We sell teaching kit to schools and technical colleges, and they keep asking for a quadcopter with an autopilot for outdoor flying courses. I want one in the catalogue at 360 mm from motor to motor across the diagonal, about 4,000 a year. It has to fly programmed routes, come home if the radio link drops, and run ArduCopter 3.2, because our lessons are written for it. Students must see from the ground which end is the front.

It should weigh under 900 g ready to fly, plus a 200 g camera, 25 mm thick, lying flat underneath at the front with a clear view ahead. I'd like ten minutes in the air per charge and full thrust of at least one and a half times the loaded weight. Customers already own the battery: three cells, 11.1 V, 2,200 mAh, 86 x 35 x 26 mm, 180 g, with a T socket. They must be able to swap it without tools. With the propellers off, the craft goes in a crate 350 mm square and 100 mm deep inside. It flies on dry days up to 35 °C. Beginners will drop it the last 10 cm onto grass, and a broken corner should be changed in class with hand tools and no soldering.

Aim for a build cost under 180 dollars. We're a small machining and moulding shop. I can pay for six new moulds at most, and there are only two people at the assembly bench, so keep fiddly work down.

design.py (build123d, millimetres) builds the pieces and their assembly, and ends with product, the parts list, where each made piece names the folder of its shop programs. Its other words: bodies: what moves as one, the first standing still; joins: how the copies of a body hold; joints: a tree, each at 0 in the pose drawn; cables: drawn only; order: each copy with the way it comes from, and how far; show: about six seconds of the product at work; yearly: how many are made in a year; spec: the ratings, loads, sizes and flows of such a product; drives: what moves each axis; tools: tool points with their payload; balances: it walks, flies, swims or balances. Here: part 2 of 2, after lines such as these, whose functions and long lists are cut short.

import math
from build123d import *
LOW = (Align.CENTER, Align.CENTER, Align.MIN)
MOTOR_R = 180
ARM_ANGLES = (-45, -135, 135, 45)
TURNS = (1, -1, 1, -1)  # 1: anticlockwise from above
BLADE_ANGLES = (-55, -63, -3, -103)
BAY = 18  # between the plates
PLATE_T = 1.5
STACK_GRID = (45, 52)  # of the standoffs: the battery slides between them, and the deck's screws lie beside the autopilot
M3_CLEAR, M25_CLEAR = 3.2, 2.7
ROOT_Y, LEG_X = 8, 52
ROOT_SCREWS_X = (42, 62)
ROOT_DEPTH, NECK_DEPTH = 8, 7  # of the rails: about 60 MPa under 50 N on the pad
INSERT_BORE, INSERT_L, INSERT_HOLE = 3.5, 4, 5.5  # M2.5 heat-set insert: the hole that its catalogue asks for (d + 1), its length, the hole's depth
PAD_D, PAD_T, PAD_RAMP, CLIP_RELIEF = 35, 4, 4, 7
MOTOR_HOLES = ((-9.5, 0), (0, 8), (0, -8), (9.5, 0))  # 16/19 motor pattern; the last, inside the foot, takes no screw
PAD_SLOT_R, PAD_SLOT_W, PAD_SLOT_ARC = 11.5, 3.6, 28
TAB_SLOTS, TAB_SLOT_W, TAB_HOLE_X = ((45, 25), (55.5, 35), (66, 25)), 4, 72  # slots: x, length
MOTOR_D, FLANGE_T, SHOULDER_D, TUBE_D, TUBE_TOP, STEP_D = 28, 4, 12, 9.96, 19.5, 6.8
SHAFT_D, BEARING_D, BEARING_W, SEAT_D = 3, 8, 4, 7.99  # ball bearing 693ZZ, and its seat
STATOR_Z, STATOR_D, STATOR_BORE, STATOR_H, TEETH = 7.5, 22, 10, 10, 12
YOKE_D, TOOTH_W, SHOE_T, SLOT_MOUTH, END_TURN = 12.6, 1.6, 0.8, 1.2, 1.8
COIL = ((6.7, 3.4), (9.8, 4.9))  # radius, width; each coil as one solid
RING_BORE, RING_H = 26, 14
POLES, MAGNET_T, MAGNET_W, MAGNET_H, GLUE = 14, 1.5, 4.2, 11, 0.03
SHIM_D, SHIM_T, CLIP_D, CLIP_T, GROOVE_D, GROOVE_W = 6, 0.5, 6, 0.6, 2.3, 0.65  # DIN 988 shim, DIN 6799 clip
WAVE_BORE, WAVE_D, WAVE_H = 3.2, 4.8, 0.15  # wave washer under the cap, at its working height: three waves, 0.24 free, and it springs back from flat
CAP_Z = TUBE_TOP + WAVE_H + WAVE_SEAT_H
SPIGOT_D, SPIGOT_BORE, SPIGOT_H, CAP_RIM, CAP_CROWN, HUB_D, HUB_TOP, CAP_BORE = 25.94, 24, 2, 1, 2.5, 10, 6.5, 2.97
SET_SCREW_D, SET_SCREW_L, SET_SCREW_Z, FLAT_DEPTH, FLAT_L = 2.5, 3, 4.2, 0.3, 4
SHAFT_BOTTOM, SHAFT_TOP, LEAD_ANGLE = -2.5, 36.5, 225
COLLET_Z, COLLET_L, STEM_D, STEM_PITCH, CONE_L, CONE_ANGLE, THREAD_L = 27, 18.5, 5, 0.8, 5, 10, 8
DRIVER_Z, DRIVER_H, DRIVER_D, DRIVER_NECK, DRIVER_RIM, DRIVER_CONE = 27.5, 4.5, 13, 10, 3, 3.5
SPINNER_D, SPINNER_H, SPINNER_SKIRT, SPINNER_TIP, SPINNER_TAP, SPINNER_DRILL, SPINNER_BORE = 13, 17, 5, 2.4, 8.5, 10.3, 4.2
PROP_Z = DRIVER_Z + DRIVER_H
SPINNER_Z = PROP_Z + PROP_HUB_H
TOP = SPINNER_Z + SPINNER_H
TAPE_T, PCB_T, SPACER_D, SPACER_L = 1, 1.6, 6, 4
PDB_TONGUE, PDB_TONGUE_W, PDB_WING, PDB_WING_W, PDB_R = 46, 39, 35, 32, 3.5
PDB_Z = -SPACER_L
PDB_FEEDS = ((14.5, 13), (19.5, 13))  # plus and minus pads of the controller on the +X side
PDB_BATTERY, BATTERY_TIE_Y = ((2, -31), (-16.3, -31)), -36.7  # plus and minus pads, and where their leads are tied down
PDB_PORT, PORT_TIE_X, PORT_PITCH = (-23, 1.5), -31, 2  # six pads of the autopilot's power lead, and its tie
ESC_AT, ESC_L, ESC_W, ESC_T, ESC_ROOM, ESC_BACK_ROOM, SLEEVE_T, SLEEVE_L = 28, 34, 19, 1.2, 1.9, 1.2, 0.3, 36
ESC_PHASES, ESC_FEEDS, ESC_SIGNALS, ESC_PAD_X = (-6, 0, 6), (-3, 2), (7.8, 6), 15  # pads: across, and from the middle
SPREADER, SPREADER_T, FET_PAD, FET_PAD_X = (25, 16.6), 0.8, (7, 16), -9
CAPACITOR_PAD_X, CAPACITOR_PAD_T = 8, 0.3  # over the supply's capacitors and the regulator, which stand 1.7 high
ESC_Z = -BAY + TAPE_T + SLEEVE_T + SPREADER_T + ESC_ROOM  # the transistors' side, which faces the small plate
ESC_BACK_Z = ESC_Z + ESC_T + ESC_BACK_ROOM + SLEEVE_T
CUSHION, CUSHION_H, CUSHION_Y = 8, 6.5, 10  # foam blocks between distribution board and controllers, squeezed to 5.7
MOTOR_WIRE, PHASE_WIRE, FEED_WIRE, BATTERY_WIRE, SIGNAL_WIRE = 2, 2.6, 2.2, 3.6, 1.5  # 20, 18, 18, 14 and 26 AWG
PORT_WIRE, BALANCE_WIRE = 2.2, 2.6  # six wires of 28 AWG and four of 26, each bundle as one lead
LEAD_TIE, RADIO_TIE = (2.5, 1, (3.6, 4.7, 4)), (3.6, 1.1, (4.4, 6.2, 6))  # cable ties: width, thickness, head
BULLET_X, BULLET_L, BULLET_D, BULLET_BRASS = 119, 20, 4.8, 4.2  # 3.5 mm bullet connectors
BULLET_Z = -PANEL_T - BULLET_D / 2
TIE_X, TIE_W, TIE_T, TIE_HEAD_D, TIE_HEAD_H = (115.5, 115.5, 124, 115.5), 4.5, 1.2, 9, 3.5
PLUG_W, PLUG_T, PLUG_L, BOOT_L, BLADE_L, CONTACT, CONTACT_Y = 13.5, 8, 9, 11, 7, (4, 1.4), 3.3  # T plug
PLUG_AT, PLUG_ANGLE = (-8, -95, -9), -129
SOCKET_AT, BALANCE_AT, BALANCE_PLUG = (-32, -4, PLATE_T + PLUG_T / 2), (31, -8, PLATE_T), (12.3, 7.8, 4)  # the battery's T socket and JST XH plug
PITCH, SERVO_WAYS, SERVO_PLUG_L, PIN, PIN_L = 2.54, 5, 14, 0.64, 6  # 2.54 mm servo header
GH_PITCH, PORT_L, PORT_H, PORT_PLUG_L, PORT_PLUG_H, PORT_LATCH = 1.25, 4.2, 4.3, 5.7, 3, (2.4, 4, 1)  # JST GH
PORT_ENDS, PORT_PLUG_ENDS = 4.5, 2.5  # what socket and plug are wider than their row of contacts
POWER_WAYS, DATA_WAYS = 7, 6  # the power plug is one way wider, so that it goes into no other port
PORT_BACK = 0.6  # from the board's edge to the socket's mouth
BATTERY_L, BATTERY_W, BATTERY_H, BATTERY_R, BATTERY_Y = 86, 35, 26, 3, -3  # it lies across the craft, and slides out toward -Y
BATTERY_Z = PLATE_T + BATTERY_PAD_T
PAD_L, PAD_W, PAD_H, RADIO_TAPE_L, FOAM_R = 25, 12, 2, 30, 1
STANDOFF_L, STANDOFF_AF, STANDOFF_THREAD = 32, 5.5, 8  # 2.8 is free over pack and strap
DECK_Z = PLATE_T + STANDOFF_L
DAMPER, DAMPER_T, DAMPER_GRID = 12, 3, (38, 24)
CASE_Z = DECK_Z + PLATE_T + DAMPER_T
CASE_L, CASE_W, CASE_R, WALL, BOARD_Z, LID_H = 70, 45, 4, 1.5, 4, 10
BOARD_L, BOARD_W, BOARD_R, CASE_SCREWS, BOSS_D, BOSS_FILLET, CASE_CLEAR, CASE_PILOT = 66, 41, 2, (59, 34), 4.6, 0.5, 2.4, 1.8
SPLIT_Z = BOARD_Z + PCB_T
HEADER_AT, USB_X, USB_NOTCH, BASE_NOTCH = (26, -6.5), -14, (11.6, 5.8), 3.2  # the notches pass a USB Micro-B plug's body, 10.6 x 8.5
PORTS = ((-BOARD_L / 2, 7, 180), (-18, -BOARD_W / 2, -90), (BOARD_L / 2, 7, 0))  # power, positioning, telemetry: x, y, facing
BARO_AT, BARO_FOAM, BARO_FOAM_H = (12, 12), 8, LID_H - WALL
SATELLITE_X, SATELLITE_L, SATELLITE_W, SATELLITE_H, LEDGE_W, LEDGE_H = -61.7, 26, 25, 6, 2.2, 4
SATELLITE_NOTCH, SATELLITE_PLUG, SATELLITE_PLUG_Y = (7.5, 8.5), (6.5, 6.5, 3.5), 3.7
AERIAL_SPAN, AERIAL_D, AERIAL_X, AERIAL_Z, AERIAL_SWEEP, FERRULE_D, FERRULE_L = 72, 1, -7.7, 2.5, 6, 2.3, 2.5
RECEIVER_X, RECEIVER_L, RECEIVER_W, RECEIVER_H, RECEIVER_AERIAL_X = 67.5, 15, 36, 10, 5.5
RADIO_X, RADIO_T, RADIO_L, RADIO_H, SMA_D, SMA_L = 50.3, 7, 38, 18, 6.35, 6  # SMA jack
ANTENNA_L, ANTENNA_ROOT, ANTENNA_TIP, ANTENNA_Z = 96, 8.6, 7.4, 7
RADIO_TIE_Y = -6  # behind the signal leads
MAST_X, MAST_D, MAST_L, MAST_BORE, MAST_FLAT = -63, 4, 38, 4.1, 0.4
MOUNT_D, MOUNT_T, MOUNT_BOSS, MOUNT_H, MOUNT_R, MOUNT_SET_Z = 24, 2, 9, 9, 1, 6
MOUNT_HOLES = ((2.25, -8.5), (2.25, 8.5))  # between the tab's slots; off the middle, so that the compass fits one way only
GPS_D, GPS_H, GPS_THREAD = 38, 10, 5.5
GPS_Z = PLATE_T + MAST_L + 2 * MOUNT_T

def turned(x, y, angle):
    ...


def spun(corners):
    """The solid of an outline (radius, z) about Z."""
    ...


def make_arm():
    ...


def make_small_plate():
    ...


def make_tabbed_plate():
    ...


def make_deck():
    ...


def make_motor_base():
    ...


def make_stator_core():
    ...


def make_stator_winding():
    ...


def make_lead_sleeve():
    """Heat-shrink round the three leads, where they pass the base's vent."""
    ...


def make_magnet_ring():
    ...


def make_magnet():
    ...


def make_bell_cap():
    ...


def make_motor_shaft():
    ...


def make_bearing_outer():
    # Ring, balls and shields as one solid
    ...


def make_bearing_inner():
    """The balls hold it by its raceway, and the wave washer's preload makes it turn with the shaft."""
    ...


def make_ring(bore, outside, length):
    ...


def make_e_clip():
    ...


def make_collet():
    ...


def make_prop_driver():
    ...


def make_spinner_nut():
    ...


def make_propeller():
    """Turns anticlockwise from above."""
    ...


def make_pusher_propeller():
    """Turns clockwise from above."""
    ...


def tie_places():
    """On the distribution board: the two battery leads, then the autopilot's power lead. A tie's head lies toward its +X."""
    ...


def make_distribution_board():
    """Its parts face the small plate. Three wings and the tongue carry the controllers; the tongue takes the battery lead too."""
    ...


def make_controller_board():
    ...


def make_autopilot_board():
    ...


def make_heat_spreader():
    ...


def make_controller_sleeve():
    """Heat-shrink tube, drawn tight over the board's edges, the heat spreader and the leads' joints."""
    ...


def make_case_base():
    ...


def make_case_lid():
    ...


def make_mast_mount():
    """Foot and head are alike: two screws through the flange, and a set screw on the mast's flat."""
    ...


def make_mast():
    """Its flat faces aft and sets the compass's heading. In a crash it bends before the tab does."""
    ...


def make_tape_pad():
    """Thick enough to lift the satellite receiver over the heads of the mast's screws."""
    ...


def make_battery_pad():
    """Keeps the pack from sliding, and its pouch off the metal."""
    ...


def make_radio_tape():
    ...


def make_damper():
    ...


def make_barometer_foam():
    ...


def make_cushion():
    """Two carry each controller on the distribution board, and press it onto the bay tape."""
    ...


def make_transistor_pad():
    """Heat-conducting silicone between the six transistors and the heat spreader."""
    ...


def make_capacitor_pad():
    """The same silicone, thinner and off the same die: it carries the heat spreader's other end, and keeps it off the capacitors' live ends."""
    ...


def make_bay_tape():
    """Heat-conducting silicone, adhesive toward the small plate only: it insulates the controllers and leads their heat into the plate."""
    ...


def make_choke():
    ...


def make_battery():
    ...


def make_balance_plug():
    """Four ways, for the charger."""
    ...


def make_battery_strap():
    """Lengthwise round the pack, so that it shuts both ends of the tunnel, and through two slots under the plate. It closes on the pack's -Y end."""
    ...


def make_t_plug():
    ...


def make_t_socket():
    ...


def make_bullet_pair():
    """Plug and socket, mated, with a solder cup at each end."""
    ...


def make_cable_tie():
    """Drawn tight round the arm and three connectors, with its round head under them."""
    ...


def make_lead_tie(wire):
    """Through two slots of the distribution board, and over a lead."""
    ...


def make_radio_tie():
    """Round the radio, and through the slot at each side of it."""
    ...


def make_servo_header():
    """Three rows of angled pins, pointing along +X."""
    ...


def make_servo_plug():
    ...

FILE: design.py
def make_port_socket(ways):
    """Its mouth is at x = 0 and faces +X."""
    row = (ways - 1) * GH_PITCH
    with BuildPart() as socket:
        Box(PORT_L, row + PORT_ENDS, PORT_H, align=(Align.MAX, Align.CENTER, Align.MIN))
        with Locations((0, 0, PORT_H / 2)):
            Box(PORT_PLUG_L, row + PORT_PLUG_ENDS - 0.06, PORT_PLUG_H - 0.06, mode=Mode.SUBTRACT)
    return socket.part


def make_port_plug(ways):
    with BuildPart() as plug:
        with Locations((0, 0, PORT_H / 2)):
            Box(PORT_PLUG_L, (ways - 1) * GH_PITCH + PORT_PLUG_ENDS, PORT_PLUG_H)
        with Locations((PORT_PLUG_L / 2, 0, (PORT_H + PORT_PLUG_H) / 2)):  # the latch's pad
            Box(*PORT_LATCH, align=(Align.MAX, Align.CENTER, Align.MIN))
    return plug.part


def make_satellite():
    with BuildPart() as case:
        Box(SATELLITE_L, SATELLITE_W - 2 * LEDGE_W, SATELLITE_H, align=LOW)
        fillet(case.faces().sort_by(Axis.Z)[-1].edges(), 0.6)
        Box(SATELLITE_L - 1, SATELLITE_W, LEDGE_H, align=LOW)
        with Locations((SATELLITE_L / 2, SATELLITE_PLUG_Y, 1.5)):
            Box(*SATELLITE_NOTCH, SATELLITE_H, align=(Align.MAX, Align.CENTER, Align.MIN), mode=Mode.SUBTRACT)
        with Locations((AERIAL_X, 0, AERIAL_Z)):
            Cylinder(FERRULE_D / 2, SATELLITE_W + 2 * FERRULE_L, rotation=(90, 0, 0))
    return case.part


def make_satellite_plug():
    with BuildPart() as plug:
        Box(*SATELLITE_PLUG, align=LOW)
        chamfer(plug.faces().sort_by(Axis.Z)[-1].edges(), 0.3)
    return plug.part


def make_satellite_aerial():
    """Along +Y from its ferrule, swept a little toward -X."""
    length = (AERIAL_SPAN - SATELLITE_W) / 2 - FERRULE_L
    with BuildPart() as aerial:
        with BuildSketch(Plane.XZ):
            Circle(AERIAL_D / 2)
        extrude(amount=length, dir=(*turned(0, 1, AERIAL_SWEEP), 0))
    return aerial.part


def make_receiver():
    with BuildPart() as case:
        Box(RECEIVER_L, RECEIVER_W, RECEIVER_H, align=LOW)
        fillet(case.edges().filter_by(Axis.Z), 1)
        fillet(case.faces().sort_by(Axis.Z)[-1].edges(), 0.6)
    return case.part


def make_rod(diameter, length):
    with BuildPart() as rod:
        Cylinder(diameter / 2, length, align=LOW)
    return rod.part


def make_radio():
    """A sleeved board on edge, with its SMA jack toward -Y."""
    with BuildPart() as radio:
        Box(RADIO_T, RADIO_L, RADIO_H, align=LOW)
        fillet(radio.edges().filter_by(Axis.Y), 1)
        with Locations(Location((0, -RADIO_L / 2, ANTENNA_Z), (90, 0, 0))):
            Cylinder(SMA_D / 2, SMA_L + 1, align=LOW)
    return radio.part


def make_antenna():
    return spun([(SMA_D / 2, 0), (ANTENNA_ROOT / 2, 0), (ANTENNA_TIP / 2, ANTENNA_L, ANTENNA_TIP / 2 - 0.3), (0, ANTENNA_L), (0, SMA_L), (SMA_D / 2, SMA_L)])


def make_gps():
    with BuildPart() as module:
        add(spun([(0, 0), (GPS_D / 2, 0, 1), (GPS_D / 2, GPS_H, GPS_H / 2), (0, GPS_H)]))
        with Locations(*MOUNT_HOLES):  # M2.5
            Cylinder(1.25, GPS_THREAD, align=LOW, mode=Mode.SUBTRACT)
    return module.part


# Standard parts

def make_screw(d, length, head_d, head_h, crown, key):
    """Socket screw; crown: the radius that rounds its head."""
    with BuildPart() as screw:
        add(spun([(0, -length), (0.38 * d, -length), (d / 2, 0.12 * d - length), (d / 2, 0), (head_d / 2, 0), (head_d / 2, head_h, crown), (0, head_h)]))
        with BuildSketch(Plane.XY.offset(head_h)):
            RegularPolygon(key / 2, 6, major_radius=False)
        extrude(amount=-0.55 * head_h, mode=Mode.SUBTRACT)
    return screw.part


def make_insert():
    # Drawn at its hole's size; the knurl, about 0.4 larger, melts into the wall and is left off
    return spun([(1.25, -INSERT_L), (INSERT_BORE / 2, -INSERT_L), (INSERT_BORE / 2, 0), (1.25, 0)])


def make_set_screw():
    with BuildPart() as screw:
        add(spun([(0, -SET_SCREW_L), (0.95, -SET_SCREW_L), (SET_SCREW_D / 2, 0.3 - SET_SCREW_L), (SET_SCREW_D / 2, 0), (0, 0)]))
        with BuildSketch():
            RegularPolygon(0.65, 6, major_radius=False)
        extrude(amount=-1.2, mode=Mode.SUBTRACT)
    return screw.part


def make_tapping_screw(d=2.2, length=13, head_d=4.2, head_h=1.8):
    with BuildPart() as screw:
        add(spun([(0, -length), (0.2, -length), (d / 2, 0.8 * d - length), (d / 2, 0), (head_d / 2, 0), (head_d / 2, head_h, 0.8), (0, head_h)]))
        with Locations((0, 0, head_h)):
            for angle in (0, 90):
                Box(d, 0.5, head_h, rotation=(0, 0, angle), mode=Mode.SUBTRACT)
    return screw.part


def make_lock_nut(d=2.5, flats=5, body=2, height=2.75):
    with BuildPart() as nut:
        with BuildSketch():
            RegularPolygon(flats / 2, 6, major_radius=False)
        extrude(amount=body)
        with Locations((0, 0, body)):
            Cone(0.47 * flats, 0.4 * flats, height - body, align=LOW)
        Hole(d / 2)
    return nut.part


def make_standoff():
    with BuildPart() as standoff:
        with BuildSketch():
            RegularPolygon(STANDOFF_AF / 2, 6, major_radius=False)
        extrude(amount=STANDOFF_L)
        with Locations((0, 0, 0), (0, 0, STANDOFF_L)):
            Cylinder(1.5, 2 * STANDOFF_THREAD, mode=Mode.SUBTRACT)
    return standoff.part


# Places

ON_BACK = Pos(0, 0, TOP) * Rot(180, 0, 0)
FLIP = Rot(180, 0, 0)
ARMS = [ON_BACK * Rot(0, 0, angle) for angle in ARM_ANGLES]
MOTORS = [arm * Pos(MOTOR_R, 0, 0) for arm in ARMS]
ROTORS = [motor * Rot(0, 0, blade - angle) for motor, blade, angle in zip(MOTORS, BLADE_ANGLES, ARM_ANGLES)]
SIDES = [ON_BACK * Rot(0, 0, angle + 45) for angle in ARM_ANGLES]  # each controller lies along +X of its side, its motor end toward -Y
CONTROLLERS = [side * Pos(ESC_AT, 0, ESC_Z + ESC_T) * Rot(0, 0, 90) * FLIP for side in SIDES]
STACK = [ON_BACK * place for place in GridLocations(*STACK_GRID, 2, 2)]
UPPER_ROOTS = [arm * Pos(x, side * ROOT_Y, 0) for arm in ARMS for x in ROOT_SCREWS_X for side in (-1, 1)]
LOWER_ROOTS = [arm * Pos(LEG_X, side * ROOT_Y, -BAY) * FLIP for arm in ARMS for side in (-1, 1)]
BEARINGS = [motor * Pos(0, 0, z) for motor in MOTORS for z in (0, TUBE_TOP - BEARING_W)]
BULLETS = [arm * Pos(BULLET_X, k * BULLET_D, BULLET_Z) * Rot(0, 90, 0) for arm in ARMS for k in (-1, 0, 1)]
PDB = ON_BACK * Pos(0, 0, PDB_Z) * FLIP
CASE = ON_BACK * Pos(0, 0, CASE_Z + SPLIT_Z)
HEADER = CASE * Pos(*HEADER_AT, 0)
SERVO_PLUGS = [HEADER * Pos(0, (k - (SERVO_WAYS - 1) / 2) * PITCH, 0) for k in range(SERVO_WAYS)]
SOCKETS = [CASE * Pos(x, y, 0) * Rot(0, 0, facing) * Pos(-PORT_BACK, 0, 0) for x, y, facing in PORTS]
SATELLITE = ON_BACK * Pos(SATELLITE_X, 0, -PAD_H) * FLIP
RECEIVER = ON_BACK * Pos(RECEIVER_X, 0, PLATE_T + PAD_H)
RADIO = ON_BACK * Pos(RADIO_X, 0, PLATE_T + TAPE_T)
MAST = ON_BACK * Pos(MAST_X, 0, 0)
MOUNTS = [MAST * Pos(0, 0, PLATE_T), MAST * Pos(0, 0, GPS_Z) * FLIP]
T_PLUG = ON_BACK * Pos(*PLUG_AT) * Rot(0, 0, PLUG_ANGLE)
T_SOCKET = ON_BACK * Pos(*SOCKET_AT) * Rot(0, 0, 90)
BALANCE = ON_BACK * Pos(*BALANCE_AT)
BATTERY = ON_BACK * Pos(0, BATTERY_Y, BATTERY_Z) * Rot(0, 0, 90)
PADS = [RECEIVER * Pos(0, 0, -PAD_H) * Rot(0, 0, 90), SATELLITE * Pos(0, 0, -PAD_H)]

if __name__ == "__main__":
    arm, propeller, pusher = make_arm(), make_propeller(), make_pusher_propeller()
    base, core, winding, ring, magnet, cap, shaft = make_motor_base(), make_stator_core(), make_stator_winding(), make_magnet_ring(), make_magnet(), make_bell_cap(), make_motor_shaft()
    outer, inner, shim, clip, set_screw = make_bearing_outer(), make_bearing_inner(), make_ring(SHAFT_D, SHIM_D, SHIM_T), make_e_clip(), make_set_screw()
    lead_sleeve, collet, driver, spinner = make_lead_sleeve(), make_collet(), make_prop_driver(), make_spinner_nut()
    frame_screw, m3x8, m3x14, case_screw = make_screw(2.5, 6, 4.5, 2.5, 0.25, 2), make_screw(3, 8, 5.7, 1.65, 1.4, 2), make_screw(3, 14, 5.7, 1.65, 1.4, 2), make_tapping_screw()
    insert, spacer, standoff = make_insert(), make_ring(M3_CLEAR, SPACER_D, SPACER_L), make_standoff()
    controller, spreader, sleeve, cushion = make_controller_board(), make_heat_spreader(), make_controller_sleeve(), make_cushion()
    fet_pad, capacitor_pad = make_transistor_pad(), make_capacitor_pad()
    tie, battery_tie, wave_washer = make_cable_tie(), make_lead_tie(BATTERY_WIRE), make_ring(WAVE_BORE, WAVE_D, WAVE_H)
    mast_screw, lock_nut = make_screw(2.5, 8, 4.7, 1.4, 1.2, 1.5), make_lock_nut()
    bullet, bullet_sleeve = make_bullet_pair(), make_ring(BULLET_BRASS, BULLET_D, BULLET_L)
    pad, damper, mount, servo_plug, port_socket, port_plug = make_tape_pad(), make_damper(), make_mast_mount(), make_servo_plug(), make_port_socket(DATA_WAYS), make_port_plug(DATA_WAYS)
    satellite_aerial, receiver_aerial = make_satellite_aerial(), make_rod(AERIAL_D, (AERIAL_SPAN - RECEIVER_W) / 2)
    assembly = Compound(children=[
        ON_BACK * make_tabbed_plate(),  # Tabbed plate-1
        ON_BACK * Pos(0, 0, -BAY - PLATE_T) * make_small_plate(),  # Small plate-1
        *[ARMS[k] * arm for k in (0, 3)],  # Yellow arm
        *[ARMS[k] * arm for k in (1, 2)],  # White arm
        *[place * insert for place in UPPER_ROOTS + LOWER_ROOTS],  # Insert
        *[place * Pos(0, 0, PLATE_T) * frame_screw for place in UPPER_ROOTS + LOWER_ROOTS],  # Frame screw
        *[place * base for place in MOTORS],  # Motor base
        *[place * Pos(x, y, -PAD_T) * FLIP * m3x8 for place in MOTORS for x, y in MOTOR_HOLES[:3]],  # Motor screw
        *[place * Pos(0, 0, STATOR_Z) * core for place in MOTORS],  # Stator core
        *[place * Pos(0, 0, STATOR_Z) * winding for place in MOTORS],  # Stator winding
        *[place * lead_sleeve for place in MOTORS],  # Lead sleeve
        *[place * outer for place in BEARINGS],  # Bearing outer ring
        *[place * inner for place in BEARINGS],  # Bearing inner ring
        *[place * Pos(0, 0, GROOVE_W - CLIP_T) * shaft for place in ROTORS],  # Motor shaft
        *[place * Pos(0, 0, -SHIM_T) * shim for place in ROTORS],  # Shim
        *[place * Pos(0, 0, TUBE_TOP) * wave_washer for place in ROTORS],  # Wave washer
        *[place * Pos(0, 0, -SHIM_T - CLIP_T) * clip for place in ROTORS],  # E-clip
        *[place * Pos(0, 0, CAP_Z) * cap for place in ROTORS],  # Bell cap
        *[place * Pos(SHAFT_D / 2 - FLAT_DEPTH + SET_SCREW_L, 0, CAP_Z + SET_SCREW_Z) * Rot(0, 90, 0) * set_screw for place in ROTORS],  # Set screw
        *[place * Pos(0, 0, CAP_Z - RING_H) * ring for place in ROTORS],  # Magnet ring
        *[place * Rot(0, 0, 360 * k / POLES) * Pos(0, 0, CAP_Z - SPIGOT_H - MAGNET_H) * magnet for place in ROTORS for k in range(POLES)],  # Magnet
        *[place * Pos(0, 0, COLLET_Z) * collet for place in ROTORS[::2]],  # Collet
        *[place * Pos(0, 0, COLLET_Z) * collet for place in ROTORS[1::2]],  # Left-hand collet
        *[place * Pos(0, 0, DRIVER_Z) * driver for place in ROTORS],  # Propeller driver
        ROTORS[0] * Pos(0, 0, PROP_Z) * propeller,  # Yellow propeller-1
        ROTORS[1] * Pos(0, 0, PROP_Z) * pusher,  # White pusher propeller-1
        ROTORS[2] * Pos(0, 0, PROP_Z) * propeller,  # White propeller-1
        ROTORS[3] * Pos(0, 0, PROP_Z) * pusher,  # Yellow pusher propeller-1
        *[place * Pos(0, 0, SPINNER_Z) * spinner for place in ROTORS[::2]],  # Spinner nut
        *[place * Pos(0, 0, SPINNER_Z) * spinner for place in ROTORS[1::2]],  # Left-hand spinner nut
        *[place * bullet for place in BULLETS],  # Bullet pair
        *[place * Pos(0, 0, -BULLET_L / 2) * bullet_sleeve for place in BULLETS],  # Bullet sleeve
        *[place * Pos(x, 0, 0) * tie for place, x in zip(ARMS, TIE_X)],  # Cable tie
        PDB * make_distribution_board(),  # Distribution board-1
        PDB * Pos(0, 0, PCB_T) * make_choke(),  # Choke-1
        *[PDB * place * battery_tie for place in tie_places()[:2]],  # Battery lead tie
        PDB * tie_places()[2] * make_lead_tie(PORT_WIRE),  # Power lead tie-1
        *[side * Pos(ESC_AT, y, ESC_BACK_Z) * cushion for side in SIDES for y in (-CUSHION_Y, CUSHION_Y)],  # Cushion
        *[place * Pos(0, 0, PDB_Z) * spacer for place in STACK],  # Spacer
        *[place * Pos(0, 0, PDB_Z - PCB_T) * FLIP * m3x14 for place in STACK],  # Stack screw
        ON_BACK * Pos(0, 0, -BAY) * make_bay_tape(),  # Bay tape-1
        *[place * controller for place in CONTROLLERS],  # Speed controller board
        *[place * Pos(FET_PAD_X, 0, ESC_T + ESC_ROOM - TAPE_T) * fet_pad for place in CONTROLLERS],  # Transistor pad
        *[place * Pos(CAPACITOR_PAD_X, 0, ESC_T + ESC_ROOM - CAPACITOR_PAD_T) * capacitor_pad for place in CONTROLLERS],  # Capacitor pad
        *[place * Pos(0, 0, ESC_T + ESC_ROOM) * spreader for place in CONTROLLERS],  # Heat spreader
        *[place * sleeve for place in CONTROLLERS],  # Controller sleeve
        T_PLUG * make_t_plug(),  # T plug-1
        T_SOCKET * make_t_socket(),  # T socket-1
        *[place * pad for place in PADS],  # Tape pad
        ON_BACK * Pos(0, 0, PLATE_T) * Rot(0, 0, 90) * make_battery_pad(),  # Battery pad-1
        BATTERY * make_battery(),  # Battery-1
        BALANCE * make_balance_plug(),  # Balance plug-1
        ON_BACK * make_battery_strap(),  # Battery strap-1
        *[place * Pos(0, 0, PLATE_T) * standoff for place in STACK],  # Standoff
        ON_BACK * Pos(0, 0, DECK_Z) * make_deck(),  # Deck-1
        *[place * Pos(0, 0, DECK_Z + PLATE_T) * m3x8 for place in STACK],  # Deck screw
        *[ON_BACK * Pos(0, 0, DECK_Z + PLATE_T) * place * damper for place in GridLocations(*DAMPER_GRID, 2, 2)],  # Damper
        CASE * make_case_base(),  # Case base-1
        CASE * Pos(0, 0, -PCB_T) * make_autopilot_board(),  # Autopilot board-1
        CASE * make_case_lid(),  # Case lid-1
        CASE * Pos(*BARO_AT, LID_H - WALL - BARO_FOAM_H) * make_barometer_foam(),  # Barometer foam-1
        *[CASE * Pos(0, 0, -SPLIT_Z) * place * FLIP * case_screw for place in GridLocations(*CASE_SCREWS, 2, 2)],  # Case screw
        HEADER * make_servo_header(),  # Servo header-1
        *[place * servo_plug for place in SERVO_PLUGS],  # Servo plug
        SOCKETS[0] * make_port_socket(POWER_WAYS),  # Power socket-1
        SOCKETS[0] * make_port_plug(POWER_WAYS),  # Power plug-1
        *[place * port_socket for place in SOCKETS[1:]],  # Port socket
        *[place * port_plug for place in SOCKETS[1:]],  # Port plug
        SATELLITE * make_satellite(),  # Satellite receiver-1
        SATELLITE * Pos(SATELLITE_L / 2 - 2, SATELLITE_PLUG_Y, 1.5) * make_satellite_plug(),  # Satellite plug-1
        *[SATELLITE * Pos(AERIAL_X, 0, AERIAL_Z) * Rot(turn, 0, 0) * Pos(0, SATELLITE_W / 2 + FERRULE_L, 0) * satellite_aerial for turn in (0, 180)],  # Satellite aerial
        RECEIVER * make_receiver(),  # Receiver-1
        *[RECEIVER * Pos(RECEIVER_AERIAL_X, 0, AERIAL_Z) * Rot(turn, 0, 0) * Pos(0, 0, RECEIVER_W / 2) * receiver_aerial for turn in (-90, 90)],  # Receiver aerial
        RADIO * Pos(0, 0, -TAPE_T) * make_radio_tape(),  # Radio tape-1
        RADIO * make_radio(),  # Telemetry radio-1
        RADIO * Pos(0, -RADIO_L / 2 - 1, ANTENNA_Z) * Rot(90, 0, 0) * make_antenna(),  # Antenna-1
        RADIO * Pos(0, RADIO_TIE_Y, 0) * make_radio_tie(),  # Radio tie-1
        *[place * mount for place in MOUNTS],  # Mast mount
        *[MAST * Pos(x, y, 0) * FLIP * mast_screw for x, y in MOUNT_HOLES],  # Mast screw
        *[MOUNTS[0] * Pos(x, y, MOUNT_T) * lock_nut for x, y in MOUNT_HOLES],  # Mast nut
        *[MOUNTS[1] * Pos(x, y, MOUNT_T) * frame_screw for x, y in MOUNT_HOLES],  # Module screw
        *[place * Pos(MAST_FLAT - MAST_D / 2 - SET_SCREW_L, 0, MOUNT_SET_Z) * Rot(0, -90, 0) * set_screw for place in MOUNTS],  # Mast set screw
        MAST * Pos(0, 0, PLATE_T + MOUNT_T) * make_mast(),  # Mast-1
        MAST * Pos(0, 0, GPS_Z) * make_gps(),  # Positioning module-1
    ])


# Leads

def at(place, x=0, y=0, z=0):
    return (place * Pos(x, y, z)).position


def way(place, x, y, z):
    return [round(v, 4) for v in at(place, x, y, z) - at(place)]


def spot(place, x=0, y=0, z=0):
    return [round(v, 3) for v in at(place, x, y, z)]


def lead(d, colour, leaves, points, arrives):
    """A smooth lead through its points; it leaves the first and arrives at the last in the given directions, and is straight where points lie in line with them."""
    ends = ((points[0], Vector(leaves)), (points[-1], Vector(arrives)))

    def heading(a, b, c):
        return next((w for end, w in ends if (b - end).cross(w).length < 0.01), (b - a).normalized() + (c - b).normalized())
    ways = [Vector(leaves), *(heading(*three) for three in zip(points, points[1:], points[2:])), Vector(arrives)]
    return {"d": d, "finish": f"{colour} plastic", "through": [["frame", [round(v, 2) for v in p], [round(v, 3) for v in w.normalized()]] for p, w in zip(points, ways)]}


def route(place, *points):
    return [at(place, *p) for p in points]


BLACK, RED, STRAW, ORANGE, BROWN, GREY = "#141416", "#c0281e", "#e6d25a", "#d2601c", "#6b3218", "#55565a"
CUP = BULLET_L / 2 - 3  # from a connector's middle to the end of a lead
ON_PDB = PDB_Z - PCB_T
SLOT_AT = TAB_SLOTS[1][0]

# A controller's phases A, B, C on a motor's black, yellow and red leads, or on these in rotation, turn it clockwise; two crossed turn it anticlockwise.
STATOR_COLOURS = (BLACK, STRAW, RED)
BULLET_COLOURS = ((BLACK, RED, STRAW), (BLACK, STRAW, RED), (BLACK, STRAW, RED), (BLACK, RED, STRAW))  # each arm's motor leads, at its three connectors
PLUGGED = ((1, 2, 0), (0, 1, 2), (2, 1, 0), (1, 0, 2))  # each arm's connectors for A, B, C: on red, yellow, black for rotors 1 and 3
LAY = (  # each arm's black leads A, B, C: across the arm at x = 73, and across and below it at x = 90
    ((-2.8, 0.4, -6.4), (0, 3.1, -6.4), (6, 1.5, -9.8)), ((1.5, -2.5, -6.6), (4.2, 1.6, -7.6), (6.9, 4.3, -8.4)),
    ((-7.5, -4, -12.2), (-4.5, -4, -9.1), (-1.2, -4, -6)), ((-5, 1, -6), (0.5, 1.4, -9.3), (3.2, 4.1, -7.6)))
SPREAD = ((-6.6, -4.4, 1.5), (-6.2, -2.5, 5.5), (-6, 0, 2.8), (-7, -3, 2))  # each arm's motor leads, across it, half way to the pad
OUTPUTS = (1, 4, 2, 3)  # the autopilot's output for each rotor; the quad X order is 1 front right, 2 rear left, 3 front left, 4 rear right


def wired_turn(k):
    a, b, _ = (STATOR_COLOURS.index(BULLET_COLOURS[k][n]) for n in PLUGGED[k])
    return -1 if (b - a) % 3 == 1 else 1


assert tuple(wired_turn(k) for k in range(4)) == TURNS


def off_controller(k, across, end, wire):
    """A lead from its pad to the mouth of the sleeve; end: -1 toward the motor."""
    return route(SIDES[k], *[(ESC_AT + across, end * y, ESC_Z - wire / 2) for y in (ESC_PAD_X, SLEEVE_L / 2)])


def rotor_leads(k):
    """From the distribution board through controller k to its motor."""
    arm, side, leads = ARMS[k], SIDES[k], []
    for across, (x, y), colour in zip(ESC_FEEDS, PDB_FEEDS, (RED, BLACK)):
        loop = route(side, (x, y, ON_PDB - FEED_WIRE / 2), (x, SLEEVE_L / 2, ON_PDB - FEED_WIRE / 2), ((x + ESC_AT + across) / 2, SLEEVE_L / 2 + 3 * FEED_WIRE, (ON_PDB + ESC_Z) / 2))
        leads.append(lead(FEED_WIRE, colour, way(side, 0, 1, 0), loop + off_controller(k, across, 1, FEED_WIRE)[::-1], way(side, 0, -1, 0)))
    for phase, (bullet, (y1, y2, z2)) in enumerate(zip(PLUGGED[k], LAY[k])):
        n, y = phase - 1, (bullet - 1) * BULLET_D
        leads.append(lead(PHASE_WIRE, BLACK, way(side, 0, -1, 0), off_controller(k, ESC_PHASES[phase], -1, PHASE_WIRE) + route(
            arm, (LEG_X - 8, n * (PHASE_WIRE + 0.4) + 0.9, -15), (LEG_X + 4, n * PHASE_WIRE, -13.5), (73, y1, (z2 - 12.5) / 2), (90, y2, z2),
            (BULLET_X - CUP - 5, y, BULLET_Z), (BULLET_X - CUP, y, BULLET_Z)), way(arm, 1, 0, 0)))
    for bullet, colour in enumerate(BULLET_COLOURS[k]):
        n, across = STATOR_COLOURS.index(colour) - 1, (bullet - 1) * BULLET_D
        angle, over = LEAD_ANGLE - n * 11, 1.2 * (n + 1 - bullet)  # where red and yellow cross, red lies nearer to the arm
        x, y = turned(PAD_SLOT_R, 0, angle)
        leads.append(lead(MOTOR_WIRE, colour, way(arm, 1, 0, 0), route(
            arm, (BULLET_X + CUP, across, BULLET_Z), (BULLET_X + CUP + 5, across, BULLET_Z), (146, SPREAD[k][bullet], over - NECK_DEPTH - 2.2),
            (MOTOR_R + x - 7, y + 2.5 + n * 0.6, 1.2 * n - 10.5), (MOTOR_R + x, y, -PAD_T)) + route(
            MOTORS[k], (*turned(COIL[1][0], 0, angle), STATOR_Z - END_TURN)), way(MOTORS[k], *turned(-0.4, 0, angle), 1)))
    return leads

def signal_leads(k):
    """Signal and ground of controller k: round the bay, through the yellow-side tab and up to the servo header."""
    lane, leads = (3, 0, 1, 2)[k], []  # its place in the slot
    for n, (across, colour, row) in enumerate(zip(ESC_SIGNALS, (ORANGE, BROWN), (2.5, 0.5))):
        s = SIGNAL_WIRE * (0.5 - n)
        out = (2 * lane - 3) * SIGNAL_WIRE + (-s if k == 3 else s)
        bay = (
            [(40, 23 - s, -13), (45.5 - s, 17, -10.5)],
            [(26, -32.5 - s, -11.6), (35 + s, -21 - s, -10), (44, -13.5 - s, -9)],
            [(-38 - s, -22.8, -11.2), (-41 - s, -16, -7.2), (-38 - s, 0, -9.8), (-36.5 - s, 17, -9.8), (-29 - s, 29 + s, -9.8), (-9, 40 + s, -10), (5, 42.3 + s, -10), (17, 38 + s, -10), (30 + s, 27 + s, -10)],
            [(-23.5 + s, 40.5, -13.6), (-16, 46 - s, -11), (5, 45.3 - s, -9.4), (18, 41 - s, -9.4), (32, 29 - s, -9.4)])[k]
        bundle = [(46.5 + 0.8 * out, 0.6 * out, -8.5 + 1.2 * s)] if k != 1 else []
        y, plug = -14.5 + lane * 1.7, SERVO_PLUGS[OUTPUTS[k] - 1]
        bow, plug_y = (7, 3.5, 0, 0)[k], -at(plug).Y  # the outer pairs cross the inner ones
        above = [(SLOT_AT + s + bow / 4, y, 16), (SLOT_AT + s + bow, (y + plug_y) / 2, 27), (SLOT_AT + s + bow / 2 - 1, plug_y, CASE_Z + 2 * s)]
        leads.append(lead(SIGNAL_WIRE, colour, way(SIDES[k], 0, 1, 0), off_controller(k, across, 1, SIGNAL_WIRE) + route(
            ON_BACK, *bay, *bundle, (SLOT_AT + s - 0.3, y, -1.5), (SLOT_AT + s, y, 4), *above) + route(plug, (SERVO_PLUG_L, 0, row * PITCH)), way(CASE, -1, 0, 0)))
    return leads


def port_end(k):
    return route(SOCKETS[k], (PORT_PLUG_L / 2, 0, PORT_H / 2))


def battery_leads():
    outside = (((5.2, -57, -8.5), (3.5, -73, -9)), ((-16.2, -47, -9), (-9, -60.5, -9.2), (-1, -74, -9)))
    leads, z = [], ON_PDB - BATTERY_WIRE / 2
    for side, colour, (x, y), middle in zip((1, -1), (RED, BLACK), PDB_BATTERY, outside):
        tied = [(x, v, z) for v in (y, BATTERY_TIE_Y, BATTERY_TIE_Y - LEAD_TIE[0])]
        leads.append(lead(BATTERY_WIRE, colour, way(ON_BACK, 0, -1, 0), route(ON_BACK, *tied, *middle) + route(T_PLUG, (-BOOT_L, side * 1.9, 0)), way(T_PLUG, 1, 0, 0)))
        leads.append(lead(BATTERY_WIRE, colour, way(BATTERY, 0.3, 1, 0), route(BATTERY, (7 - BATTERY_L / 2 - side * 1.9, BATTERY_W / 2, BATTERY_H / 2))
                          + route(T_SOCKET, (-BOOT_L, side * 1.9, 0)), way(T_SOCKET, 1, 0, -0.2)))
    return leads + [lead(BALANCE_WIRE, BLACK, way(BATTERY, 0.3, -1, 0), route(BATTERY, (7 - BATTERY_L / 2, -BATTERY_W / 2, BATTERY_H / 2))
                         + route(BALANCE, (0, -BALANCE_PLUG[1] / 2, BALANCE_PLUG[2] / 2)), way(BALANCE, 0, 1, -0.3))]


def unit_leads():
    port_z, side_slot = CASE_Z + SPLIT_Z + PORT_H / 2, -TAB_SLOTS[0][0]
    return [
        lead(PORT_WIRE, GREY, way(ON_BACK, -1, 0, 0), route(ON_BACK, *[(x, PDB_PORT[1], ON_PDB - PORT_WIRE / 2) for x in (PDB_PORT[0], PORT_TIE_X, -PDB_WING - 1)],
             (side_slot + 0.3, PORTS[0][1] - 1, 0.5), (side_slot, PORTS[0][1], 10), (side_slot + 2, PORTS[0][1], port_z - 8)) + port_end(0), way(SOCKETS[0], -1, 0, 0)),
        lead(PORT_WIRE, BLACK, way(MAST, 0.4, -1, 0), route(MAST, (*turned(GPS_D / 2, 0, -68), GPS_Z + 3)) + route(ON_BACK, (-44, -30, port_z + 1), (-27, -33, port_z)) + port_end(1), way(SOCKETS[1], -1, 0, 0)),
        lead(PORT_WIRE, BLACK, way(RADIO, 0, 0, 1), route(RADIO, (0, PORTS[2][1], RADIO_H), (0, PORTS[2][1], RADIO_H + 8)) + port_end(2), way(SOCKETS[2], -1, 0, 0)),
        lead(SIGNAL_WIRE, GREY, way(SATELLITE, 1, 0, 0), route(SATELLITE, (SATELLITE_L / 2 - 2 + SATELLITE_PLUG[0] / 2, SATELLITE_PLUG_Y, 3.2)) + route(
            ON_BACK, *[(x, -SATELLITE_PLUG_Y, -2.4) for x in (-PDB_WING - 1, -15, 15, PDB_WING + 1)], (49, -2.8, -4.4), (SLOT_AT, -2.5, 0.7)) + route(
            RECEIVER, (-RECEIVER_L / 2, -2.5, 4.5)), way(RECEIVER, 1, 0, 0.4)),
        *[lead(SIGNAL_WIRE, colour, way(RECEIVER, 0, 0, 1), route(RECEIVER, ((row - 1) * SIGNAL_WIRE, 0, RECEIVER_H), ((row - 1) * SIGNAL_WIRE, 0, RECEIVER_H + 10))
               + route(SERVO_PLUGS[-1], (SERVO_PLUG_L, 0, (row + 0.5) * PITCH)), way(CASE, -1, 0, 0)) for row, colour in enumerate((BROWN, RED, ORANGE))]]


# Product

ARM_NAMES = ("Yellow arm-1", "White arm-1", "White arm-2", "Yellow arm-2")
PROP_NAMES = ("Yellow propeller-1", "White pusher propeller-1", "White propeller-1", "Yellow pusher propeller-1")
COLLET_NAMES, NUT_NAMES = ([f"{name if TURNS[k] > 0 else 'Left-hand ' + name.lower()}-{k // 2 + 1}" for k in range(4)] for name in ("Collet", "Spinner nut"))
SOCKET_NAMES, PLUG_NAMES = ([f"Power {part}-1", f"Port {part}-1", f"Port {part}-2"] for part in ("socket", "plug"))
UP, DOWN = way(ON_BACK, 0, 0, 1), way(ON_BACK, 0, 0, -1)
YELLOW, WHITE = "#e3cf12 plastic", "#e9e9e4 plastic"
MOTOR = "brushless outrunner motor 2210, 12 teeth, 830 KV, 11.1 V 11 A, complete and balanced"
BULLET = "bullet connector 3.5 mm, 40 A, plug and socket in heat-shrink"
SATELLITE_UNIT, RECEIVER_UNIT = "satellite receiver 2.4 GHz, 3.3 V 0.1 W", "radio control receiver 2.4 GHz, 8 channels, sum signal, 5 V 0.3 W"


def copies(name, count, k=0, first=1):
    """The k-th set of so many copies."""
    return [f"{name}-{first + k * count + n}" for n in range(count)]


def put(names, comes_from=None, travel=20, **more):
    return {"put": [names] if isinstance(names, str) else names, **({"from": comes_from, "travel": travel} if comes_from else {}), **more}


def made(folder, material, finish, **more):
    return {"folder": folder, "material": material, "finish": finish, **more}


def bought(name, material, finish, grams, **more):
    return {"bought": name, "material": material, "finish": finish, "grams": grams, **more}


def thread(male, d, pitch, start, end):
    return {"male": male, "d": d, "pitch": pitch, "from": list(start), "to": list(end)}


# M5: right-hand on rotors 1 and 3, left-hand on 2 and 4, so that each propeller's drag tightens its nut
STEM_THREAD = thread(True, STEM_D, STEM_PITCH, (0, 0, COLLET_L - THREAD_L), (0, 0, COLLET_L))
NUT_THREAD = thread(False, STEM_D, STEM_PITCH, (0, 0, 0), (0, 0, SPINNER_TAP))


def rotor_body(k):
    n = k + 1
    return [f"{name}-{n}" for name in ("Motor shaft", "E-clip", "Shim", "Wave washer", "Bell cap", "Set screw", "Magnet ring", "Propeller driver")] + [
        PROP_NAMES[k], COLLET_NAMES[k], NUT_NAMES[k], *copies("Bearing inner ring", 2, k), *copies("Magnet", POLES, k)]


def rotor_joins(k):
    n, arm = k + 1, ARM_NAMES[k]
    return [
        *([name, arm, "press"] for name in copies("Insert", 4, k) + copies("Insert", 2, k, 17)),  # melted in hot
        *([name, f"Motor base-{n}", "press"] for name in copies("Bearing outer ring", 2, k)),  # a light fit, against the step in the bore
        *([name, f"Magnet ring-{n}", "glue"] for name in copies("Magnet", POLES, k)),
        *([f"Cable tie-{n}", name, "tie"] for name in [arm] + copies("Bullet sleeve", 3, k)[::2]),  # held by its ratchet
        [f"Stator core-{n}", f"Motor base-{n}", "glue"], [f"Lead sleeve-{n}", f"Motor base-{n}", "glue"], [f"Magnet ring-{n}", f"Bell cap-{n}", "glue"],
        [f"Motor shaft-{n}", f"Bell cap-{n}", "press"],  # to the stop of a fixture, which sets the groove to the cap's boss within 0.02; the set screw on the flat carries the torque
        [f"E-clip-{n}", f"Motor shaft-{n}", "snap"],
        [COLLET_NAMES[k], f"Motor shaft-{n}", "clamp"],  # shut by the spinner nut, which draws its cone into the driver
        [f"Controller sleeve-{n}", f"Speed controller board-{n}", "clamp"],  # shrunk on with heat
        *([f"{name}-{n}", f"Heat spreader-{n}", "glue"] for name in ("Transistor pad", "Capacitor pad", "Controller sleeve")),  # the sleeve's lining melts onto it, and round the leads
        *([name, other, "glue"] for name in copies("Cushion", 2, k) for other in (f"Controller sleeve-{n}", "Distribution board-1"))]


def arm_steps(k):
    """Each arm is built aside; its motor comes complete and balanced, and goes on as one."""
    n = k + 1
    motor = [f"{name}-{n}" for name in ("Motor base", "Stator core", "Stator winding", "Lead sleeve", "Motor shaft", "Shim", "E-clip", "Wave washer", "Bell cap", "Set screw", "Magnet ring")] + [
        *copies("Bearing outer ring", 2, k), *copies("Bearing inner ring", 2, k), *copies("Magnet", POLES, k)]
    return [
        {"group": f"arm {n}", "steps": [
            put(ARM_NAMES[k]), put(copies("Insert", 4, k), UP, 8), put(copies("Insert", 2, k, 17), DOWN, 8), put(motor, UP, 10), put(copies("Motor screw", 3, k), DOWN, 42)]}]


def controller_steps(k):
    """Its leads are soldered on before the sleeve is shrunk over them."""
    n = k + 1
    return [
        {"group": f"spreader {n}", "steps": [put(f"Heat spreader-{n}"), put([f"Transistor pad-{n}", f"Capacitor pad-{n}"], UP, 5)]},
        {"group": f"controller {n}", "steps": [put(f"Speed controller board-{n}"), put(f"@spreader {n}", DOWN, 5), put(f"Controller sleeve-{n}", way(CONTROLLERS[k], 1, 0, 0), SLEEVE_L + 2)]}]


def flight(*legs):
    angles, steps = [0, 0, 0, 0], []
    for seconds, rates in legs:
        angles = [a + 360 * rate * seconds for a, rate in zip(angles, rates)]
        steps.append({"move": {f"rotor {k + 1}": round(a) for k, a in enumerate(angles)}, "seconds": seconds, "steady": True})
    return steps


product = {
    "name": "360 mm quadcopter with autopilot",
    "yearly": 4000,
    "pieces": {
        "Tabbed plate": made("tabbed_plate", "aluminium 6061-T6", "aluminium"),
        "Small plate": made("small_plate", "aluminium 6061-T6", "aluminium"),
        "Deck": made("deck", "aluminium 6061-T6", "aluminium"),
        "Yellow arm": made("arm", "PA6-GF30", YELLOW),
        "White arm": made("arm", "PA6-GF30", WHITE),
        "Yellow propeller": made("propeller", "PA6-GF30", "#cfd312 plastic"),
        "White propeller": made("propeller", "PA6-GF30", WHITE),
        "Yellow pusher propeller": made("pusher_propeller", "PA6-GF30", "#cfd312 plastic"),
        "White pusher propeller": made("pusher_propeller", "PA6-GF30", WHITE),
        "Motor base": bought(MOTOR, "aluminium 6061-T6", "aluminium", 6.1, threads=[thread(False, 3, 0.5, (x, y, 0), (x, y, FLANGE_T)) for x, y in MOTOR_HOLES]),
        "Bell cap": bought(MOTOR, "aluminium 6061-T6", "aluminium", 3.1),
        "Magnet ring": bought(MOTOR, "mild steel S235", "nickel", 9.3),
        "Motor shaft": bought(MOTOR, "stainless steel 420", "steel", 2.1),
        "Collet": made("collet", "aluminium 7075-T6", "aluminium", threads=[STEM_THREAD]),
        "Left-hand collet": made("left_collet", "aluminium 7075-T6", "black anodised", threads=[{**STEM_THREAD, "left": True}]),
        "Propeller driver": made("prop_driver", "aluminium 6061-T6", "aluminium"),
        "Spinner nut": made("spinner_nut", "aluminium 6061-T6", "aluminium", threads=[NUT_THREAD]),
        "Left-hand spinner nut": made("left_spinner_nut", "aluminium 6061-T6", "black anodised", threads=[{**NUT_THREAD, "left": True}]),
        "Mast mount": made("mast_mount", "aluminium 6061-T6", "black anodised"),
        "Mast": made("mast", "aluminium 6061-T6", "black anodised"),
        "Heat spreader": made("heat_spreader", "aluminium 5052-H32", "aluminium"),
        "Distribution board": made("distribution_board", "FR4", "#3f6244 plastic"),
        "Speed controller board": made("controller_board", "FR4", "green plastic"),
        "Autopilot board": made("autopilot_board", "FR4", "green plastic"),
        "Case base": made("case_base", "ABS", "dark grey plastic"),
        "Case lid": made("case_lid", "ABS", "dark grey plastic"),
        "Bay tape": made("bay_tape", "silicone", "#85837e plastic"),  # a filled grade of 1.5 W/m K, as are the next two
        "Transistor pad": made("transistor_pad", "silicone", "#85837e plastic"),
        "Capacitor pad": made("capacitor_pad", "silicone", "#85837e plastic"),
        "Cushion": made("cushion", "foam", "black rubber"),
        "Tape pad": made("tape_pad", "foam", "#85837e plastic"),
        "Battery pad": made("battery_pad", "foam", "#85837e plastic"),
        "Radio tape": made("radio_tape", "foam", "#85837e plastic"),
        "Damper": made("damper", "foam", "black rubber"),
        "Barometer foam": made("barometer_foam", "foam", "black rubber"),
        "Stator core": bought(MOTOR, "laminated silicon steel", "steel", 12.4),
        "Stator winding": bought(MOTOR, "copper", "copper", 8),
        "Lead sleeve": bought(MOTOR, "polyolefin", "black rubber", 0.05, flexible=True),
        "Magnet": bought(MOTOR, "neodymium", "nickel", 0.51),
        "Bearing outer ring": bought(MOTOR, "steel", "steel", 0.55),
        "Bearing inner ring": bought(MOTOR, "steel", "steel", 0.28),
        "Shim": bought(MOTOR, "steel", "steel", 0.08),
        "Wave washer": bought(MOTOR, "spring steel", "steel", 0.01),
        "E-clip": bought(MOTOR, "spring steel", "blackened steel", 0.09),
        "Set screw": bought(MOTOR, "steel", "blackened steel", 0.1),
        "Insert": {"bought": "INSERT M2.5x4"},
        "Frame screw": {"bought": "ISO4762 M2.5x6", "finish": "blackened steel"},
        "Motor screw": {"bought": "ISO7380 M3x8", "finish": "blackened steel"},
        "Deck screw": {"bought": "ISO7380 M3x8", "finish": "blackened steel"},
        "Stack screw": {"bought": "ISO7380 M3x14", "finish": "blackened steel"},
        "Mast screw": {"bought": "ISO7380 M2.5x8", "finish": "blackened steel"},
        "Mast nut": {"bought": "ISO10511 M2.5"},
        "Module screw": {"bought": "ISO4762 M2.5x6", "finish": "blackened steel"},
        "Mast set screw": {"bought": "ISO4026 M2.5x3", "finish": "blackened steel"},
        "Case screw": {"bought": "TAPPING 2.2x13"},
        "Choke": bought("shielded power inductor SRP1770TA, 22 uH, 16.9 x 16.9 x 7", "iron powder", "#1c1d22 plastic", 10),
        "Spacer": bought("round spacer M3 x 4, bore 3.2, outside 6, nylon", "nylon", "white plastic", 0.09),
        "Standoff": bought("hexagon standoff M3 x 32, female-female, 5.5 across flats, nylon", "nylon", "black plastic", 0.8, threads=[
            thread(False, 3, 0.5, (0, 0, 0), (0, 0, STANDOFF_THREAD)), thread(False, 3, 0.5, (0, 0, STANDOFF_L), (0, 0, STANDOFF_L - STANDOFF_THREAD))]),
        "Bullet pair": bought(BULLET, "brass", "gold", 1.3),
        "Bullet sleeve": bought(BULLET, "polyolefin", "black rubber", 0.1),
        "Cable tie": bought("cable tie 4.5 x 120, round head, nylon, 180 N", "pa66", "#cfd0c6 plastic", 0.6, flexible=True),
        "Battery lead tie": bought("cable tie 2.5 x 100, nylon, 80 N", "pa66", "black plastic", 0.1, flexible=True),
        "Power lead tie": bought("cable tie 2.5 x 100, nylon, 80 N", "pa66", "black plastic", 0.1, flexible=True),
        "Radio tie": bought("cable tie 3.6 x 140, nylon, 180 N", "pa66", "black plastic", 0.4, flexible=True),
        "Controller sleeve": bought("heat-shrink tube 25 mm flat, adhesive-lined, 36 long", "polyolefin", "grey plastic", 0.6, flexible=True),
        "T plug": bought("T plug, two blades, 60 A, with heat-shrink", "nylon and brass", "black plastic", 3.5),
        "T socket": bought("T socket, 60 A, with heat-shrink", "nylon and brass", "dark red plastic", 3.5),
        "Battery": bought("lithium polymer battery 3S 11.1 V 2200 mAh 30C, 86 x 35 x 26", "lithium polymer", "blue plastic", 180),
        "Balance plug": bought("JST XH plug, 4 ways", "nylon", "white plastic", 0.4),
        "Battery strap": bought("hook-and-loop strap 20 x 270", "fabric", "black fabric", 4, flexible=True),
        "Servo header": bought("pin header 3x5, 2.54 mm pitch, angled", "brass and nylon", "black plastic", 1.2),
        "Servo plug": bought("servo plug, 3 ways, 2.54 mm pitch", "brass and nylon", "black plastic", 0.4),
        "Power socket": bought("JST GH socket, 7 ways, side entry", "nylon", "#efe8d8 plastic", 0.23),
        "Power plug": bought("JST GH plug, 7 ways", "nylon", "#efe8d8 plastic", 0.17),
        "Port socket": bought("JST GH socket, 6 ways, side entry", "nylon", "#efe8d8 plastic", 0.2),
        "Port plug": bought("JST GH plug, 6 ways", "nylon", "#efe8d8 plastic", 0.15),
        "Satellite receiver": bought(SATELLITE_UNIT, "ABS", "#1d2220 plastic", 3),
        "Satellite plug": bought(SATELLITE_UNIT, "nylon", "#cfc6b4 plastic", 0.2),
        "Satellite aerial": bought(SATELLITE_UNIT, "copper", "#7a6658 plastic", 0.1),
        "Receiver": bought(RECEIVER_UNIT, "ABS", "#1d2220 plastic", 8),
        "Receiver aerial": bought(RECEIVER_UNIT, "copper", "#7a6658 plastic", 0.1),
        "Telemetry radio": bought("telemetry radio 433 MHz, 5 V 0.5 W, SMA jack", "FR4", "dark grey plastic", 8, threads=[
            thread(True, SMA_D, 0.706, (0, -RADIO_L / 2 - 1, ANTENNA_Z), (0, -RADIO_L / 2 - 1 - SMA_L, ANTENNA_Z))]),
        "Antenna": bought("rod antenna 433 MHz, SMA plug, 96 long", "TPE", "black plastic", 9, threads=[thread(False, SMA_D, 0.706, (0, 0, 0), (0, 0, SMA_L))]),
        "Positioning module": bought("satellite positioning module with compass, 5 V 0.3 W, 38 x 10", "ABS", "black plastic", 17, threads=[
            thread(False, 2.5, 0.45, (x, y, 0), (x, y, GPS_THREAD)) for x, y in MOUNT_HOLES]),
    },
    "bodies": {"frame": ["Tabbed plate-1"], **{f"rotor {k + 1}": rotor_body(k) for k in range(4)}},
    # Motor, frame and set screws go in with medium threadlocker, on the metal threads only. Tapes, pads, cushions and dampers are self-adhesive.
    "joins": [
        *(join for k in range(4) for join in rotor_joins(k)),
        ["Bay tape-1", "Small plate-1", "glue"],
        *([name, "Tabbed plate-1", "glue"] for name in copies("Tape pad", 2) + ["Battery pad-1", "Radio tape-1"]),
        *(["Battery strap-1", name, "tie"] for name in ("Tabbed plate-1", "Battery-1")),  # threaded through two slots, drawn round plate and pack, and closed by hooks and loops
        *([name, "Distribution board-1", "tie"] for name in copies("Battery lead tie", 2) + ["Power lead tie-1"]),
        ["Radio tie-1", "Telemetry radio-1", "tie"], ["Radio tie-1", "Tabbed plate-1", "tie"],
        ["Receiver-1", "Tape pad-1", "glue"], ["Satellite receiver-1", "Tape pad-2", "glue"], ["Telemetry radio-1", "Radio tape-1", "glue"],
        *([name, other, "glue"] for name in copies("Damper", 4) for other in ("Deck-1", "Case base-1")),
        ["Barometer foam-1", "Case lid-1", "glue"],
        *([name, "Autopilot board-1", "solder"] for name in SOCKET_NAMES + ["Servo header-1"]),
        ["Choke-1", "Distribution board-1", "solder"],
        *([name, "Servo header-1", "press"] for name in copies("Servo plug", SERVO_WAYS)),  # held by their spring contacts, and pulled off by hand
        *([plug, socket, "press"] for plug, socket in zip(PLUG_NAMES, SOCKET_NAMES))],  # held by a latch, which a finger presses
    "joints": [{"name": f"rotor {k + 1}", "type": "hinge", "on": "frame", "moves": f"rotor {k + 1}", "at": spot(MOTORS[k], z=TUBE_TOP / 2), "axis": way(ON_BACK, 0, 0, TURNS[k])} for k in range(4)],
    # 830 rpm/V is 0.0115 N m/A: 7.8 A at full throttle (7100 rpm, 5 N of thrust), 10.3 A for a few seconds. Direct drive, no brake, no encoder.
    "drives": [{"joint": f"rotor {n}", "by": [f"Stator core-{n}", f"Magnet ring-{n}"], "rated": 0.09, "peak": 0.118, "speed": 42600, "brake": False} for n in (1, 2, 3, 4)],
    # A camera is strapped flat under the yellow-side tab, at its outer slot, 32.5 above the soles.
    "tools": [{"on": "Tabbed plate-1", "at": spot(ON_BACK, TAB_SLOTS[2][0]), "payload_kg": 0.2}],
    "balances": True,
    # Rails
    #   11.1 V, 31 A (41 A peak): battery, T socket and plug (the only switch; pulled while the craft is on the bench), 14 AWG, 60 A fuse and shunt on the distribution board.
    #     In flight plug and socket lie across the pack's end, and the strap is closed over them, 7 clear of the propellers' discs.
    #     Autopilot and controllers watch the voltage and keep the cells from running flat; the charger balances them through their own plug.
    #   11.1 V, 7.8 A (10.3 A peak), four times: distribution board, 18 AWG red and black, speed controller, which makes its own 5 V.
    #   5.3 V, 0.3 A (2 A at most): step-down converter on the distribution board, grey lead (soldered and tied there; with the current and voltage signals), the autopilot's seven-way power port.
    #   3.3 V, 0.15 A: regulator on the autopilot, for the inertial sensor, the barometer and the log memory.
    # Loads. The autopilot has the APM 2's pins and runs ArduCopter 3.2 as quad X; the controllers run open firmware, built for their pins
    #   Motors 1 to 4: three black leads from the controller, bullet connectors, black, red and yellow leads through the pad. The idle phase tells the rotor's angle.
    #     Phases A, B, C reach red, yellow, black on rotors 1 and 3 (anticlockwise), black, yellow, red on rotor 2 and red, black, yellow on rotor 4 (clockwise).
    #   Controllers 1 to 4: orange (pulse) and brown (ground) from outputs 1, 4, 2 and 3 of the servo header. The autopilot disarms by ending the pulses.
    #   Receiver: three wires to the header's fifth way; its satellite hangs on the thin grey lead. Positioning module and telemetry radio: a black lead each to a port.
    "cables": [*(c for k in range(4) for c in rotor_leads(k) + signal_leads(k)), *battery_leads(), *unit_leads()],
    "order": [
        *(step for k in range(4) for step in arm_steps(k)),
        # The controllers' feeds are soldered to the distribution board on the bench; each controller then hangs on its two leads until the board is screwed in.
        *(step for k in range(4) for step in controller_steps(k)),
        {"group": "distribution", "steps": [
            put("Distribution board-1"), put("Choke-1", DOWN, 8), put(copies("Battery lead tie", 2) + ["Power lead tie-1"], in_place="tied"), put(copies("Cushion", 8), DOWN, 10)]},
        {"group": "floor", "steps": [put("Small plate-1"), put("Bay tape-1", UP, 8)]},  # nothing is wired to it: it comes off with its eight screws
        {"group": "autopilot board", "steps": [put("Autopilot board-1"), put(SOCKET_NAMES + ["Servo header-1"], UP, 10)]},
        {"group": "lid", "steps": [put("Case lid-1"), put("Barometer foam-1", DOWN, 12)]},
        {"group": "autopilot", "steps": [put("Case base-1"), put("@autopilot board", UP, 8), put("@lid", UP, 12), put(copies("Case screw", 4), DOWN, 16)]},
        {"group": "mast", "steps": [
            put("Positioning module-1"), put("Mast mount-2", DOWN, 12), put(copies("Module screw", 2), DOWN, 12), put("Mast-1", DOWN, 12), put("Mast set screw-2", way(MAST, -1, 0, 0), 20)]},
        {"group": "radio", "steps": [put("Telemetry radio-1"), put("Antenna-1", way(RADIO, 0, -1, 0), 15)]},
        put("Tabbed plate-1"),
        *(put(f"@arm {k + 1}", way(ARMS[k], 1, 0, 0), 45) for k in range(4)),
        put(copies("Frame screw", 16), UP, 12),
        put(["Tape pad-1", "Battery pad-1", "Radio tape-1"], UP, 8),
        put("Mast mount-1", UP, 12), put(copies("Mast screw", 2), DOWN, 12), put(copies("Mast nut", 2), UP, 10),
        put("@radio", UP, 35), put("Radio tie-1", in_place="tied"),
        put("Battery strap-1", in_place="threaded"),  # left open until the battery is in
        put(copies("Spacer", 4), DOWN, 20), put("@distribution", DOWN, 20), put(copies("Standoff", 4), UP, 30), put(copies("Stack screw", 4), DOWN, 24),
        put([f"@controller {n}" for n in (1, 2, 3, 4)], DOWN, 15), put("T plug-1", DOWN, 20), put("@floor", DOWN, 15), put(copies("Frame screw", 8, first=17), DOWN, 12),
        *(put([pair, sleeve], DOWN, 12) for pair, sleeve in zip(copies("Bullet pair", 12), copies("Bullet sleeve", 12))),
        put(copies("Cable tie", 4), in_place="tied"),
        put("Tape pad-2", DOWN, 10), put(["Satellite receiver-1", "Satellite plug-1", *copies("Satellite aerial", 2)], DOWN, 20),
        put(["Receiver-1", *copies("Receiver aerial", 2)], UP, 20),
        put("Deck-1", UP, 10), put(copies("Deck screw", 4), UP, 12), put(copies("Damper", 4), UP, 8), put("@autopilot", UP, 15),
        *(put(name, way(socket, 1, 0, 0), 8) for name, socket in zip(PLUG_NAMES, SOCKETS)), *(put(name, way(HEADER, 1, 0, 0), 12) for name in copies("Servo plug", SERVO_WAYS)),
        put("@mast", UP, 20), put("Mast set screw-1", way(MAST, -1, 0, 0), 20),
        put("Battery-1", way(ON_BACK, 0, -1, 0), 100),
        *(put(name, path=[way(ON_BACK, side * 4, 0, 12), way(ON_BACK, 0, -70, 0)]) for name, side in (("T socket-1", -1), ("Balance plug-1", 1))),
        put(COLLET_NAMES, UP, 14), put(copies("Propeller driver", 4), UP, 22), put(list(PROP_NAMES), UP, 18), put(NUT_NAMES, UP, 12)],
    "show": flight((0.8, (0.75,) * 4), (1.4, (3,) * 4), (1, (2, 3.5, 3.5, 2)), (1, (3.5, 3.5, 2, 2)), (1, (3.5, 2, 3.5, 2)), (0.8, (0.75,) * 4)),
    "spec": {
        "grams": 800,  # flying mass with battery, an estimate
        "size": [None, None, 90],
        "volts": 11.1, "watts": 350, "run_hours": 0.17,
        "loads": [{"on": f"Motor base-{n}", "newtons": 5, "way": UP} for n in (1, 2, 3, 4)],  # full static thrust
    },
}
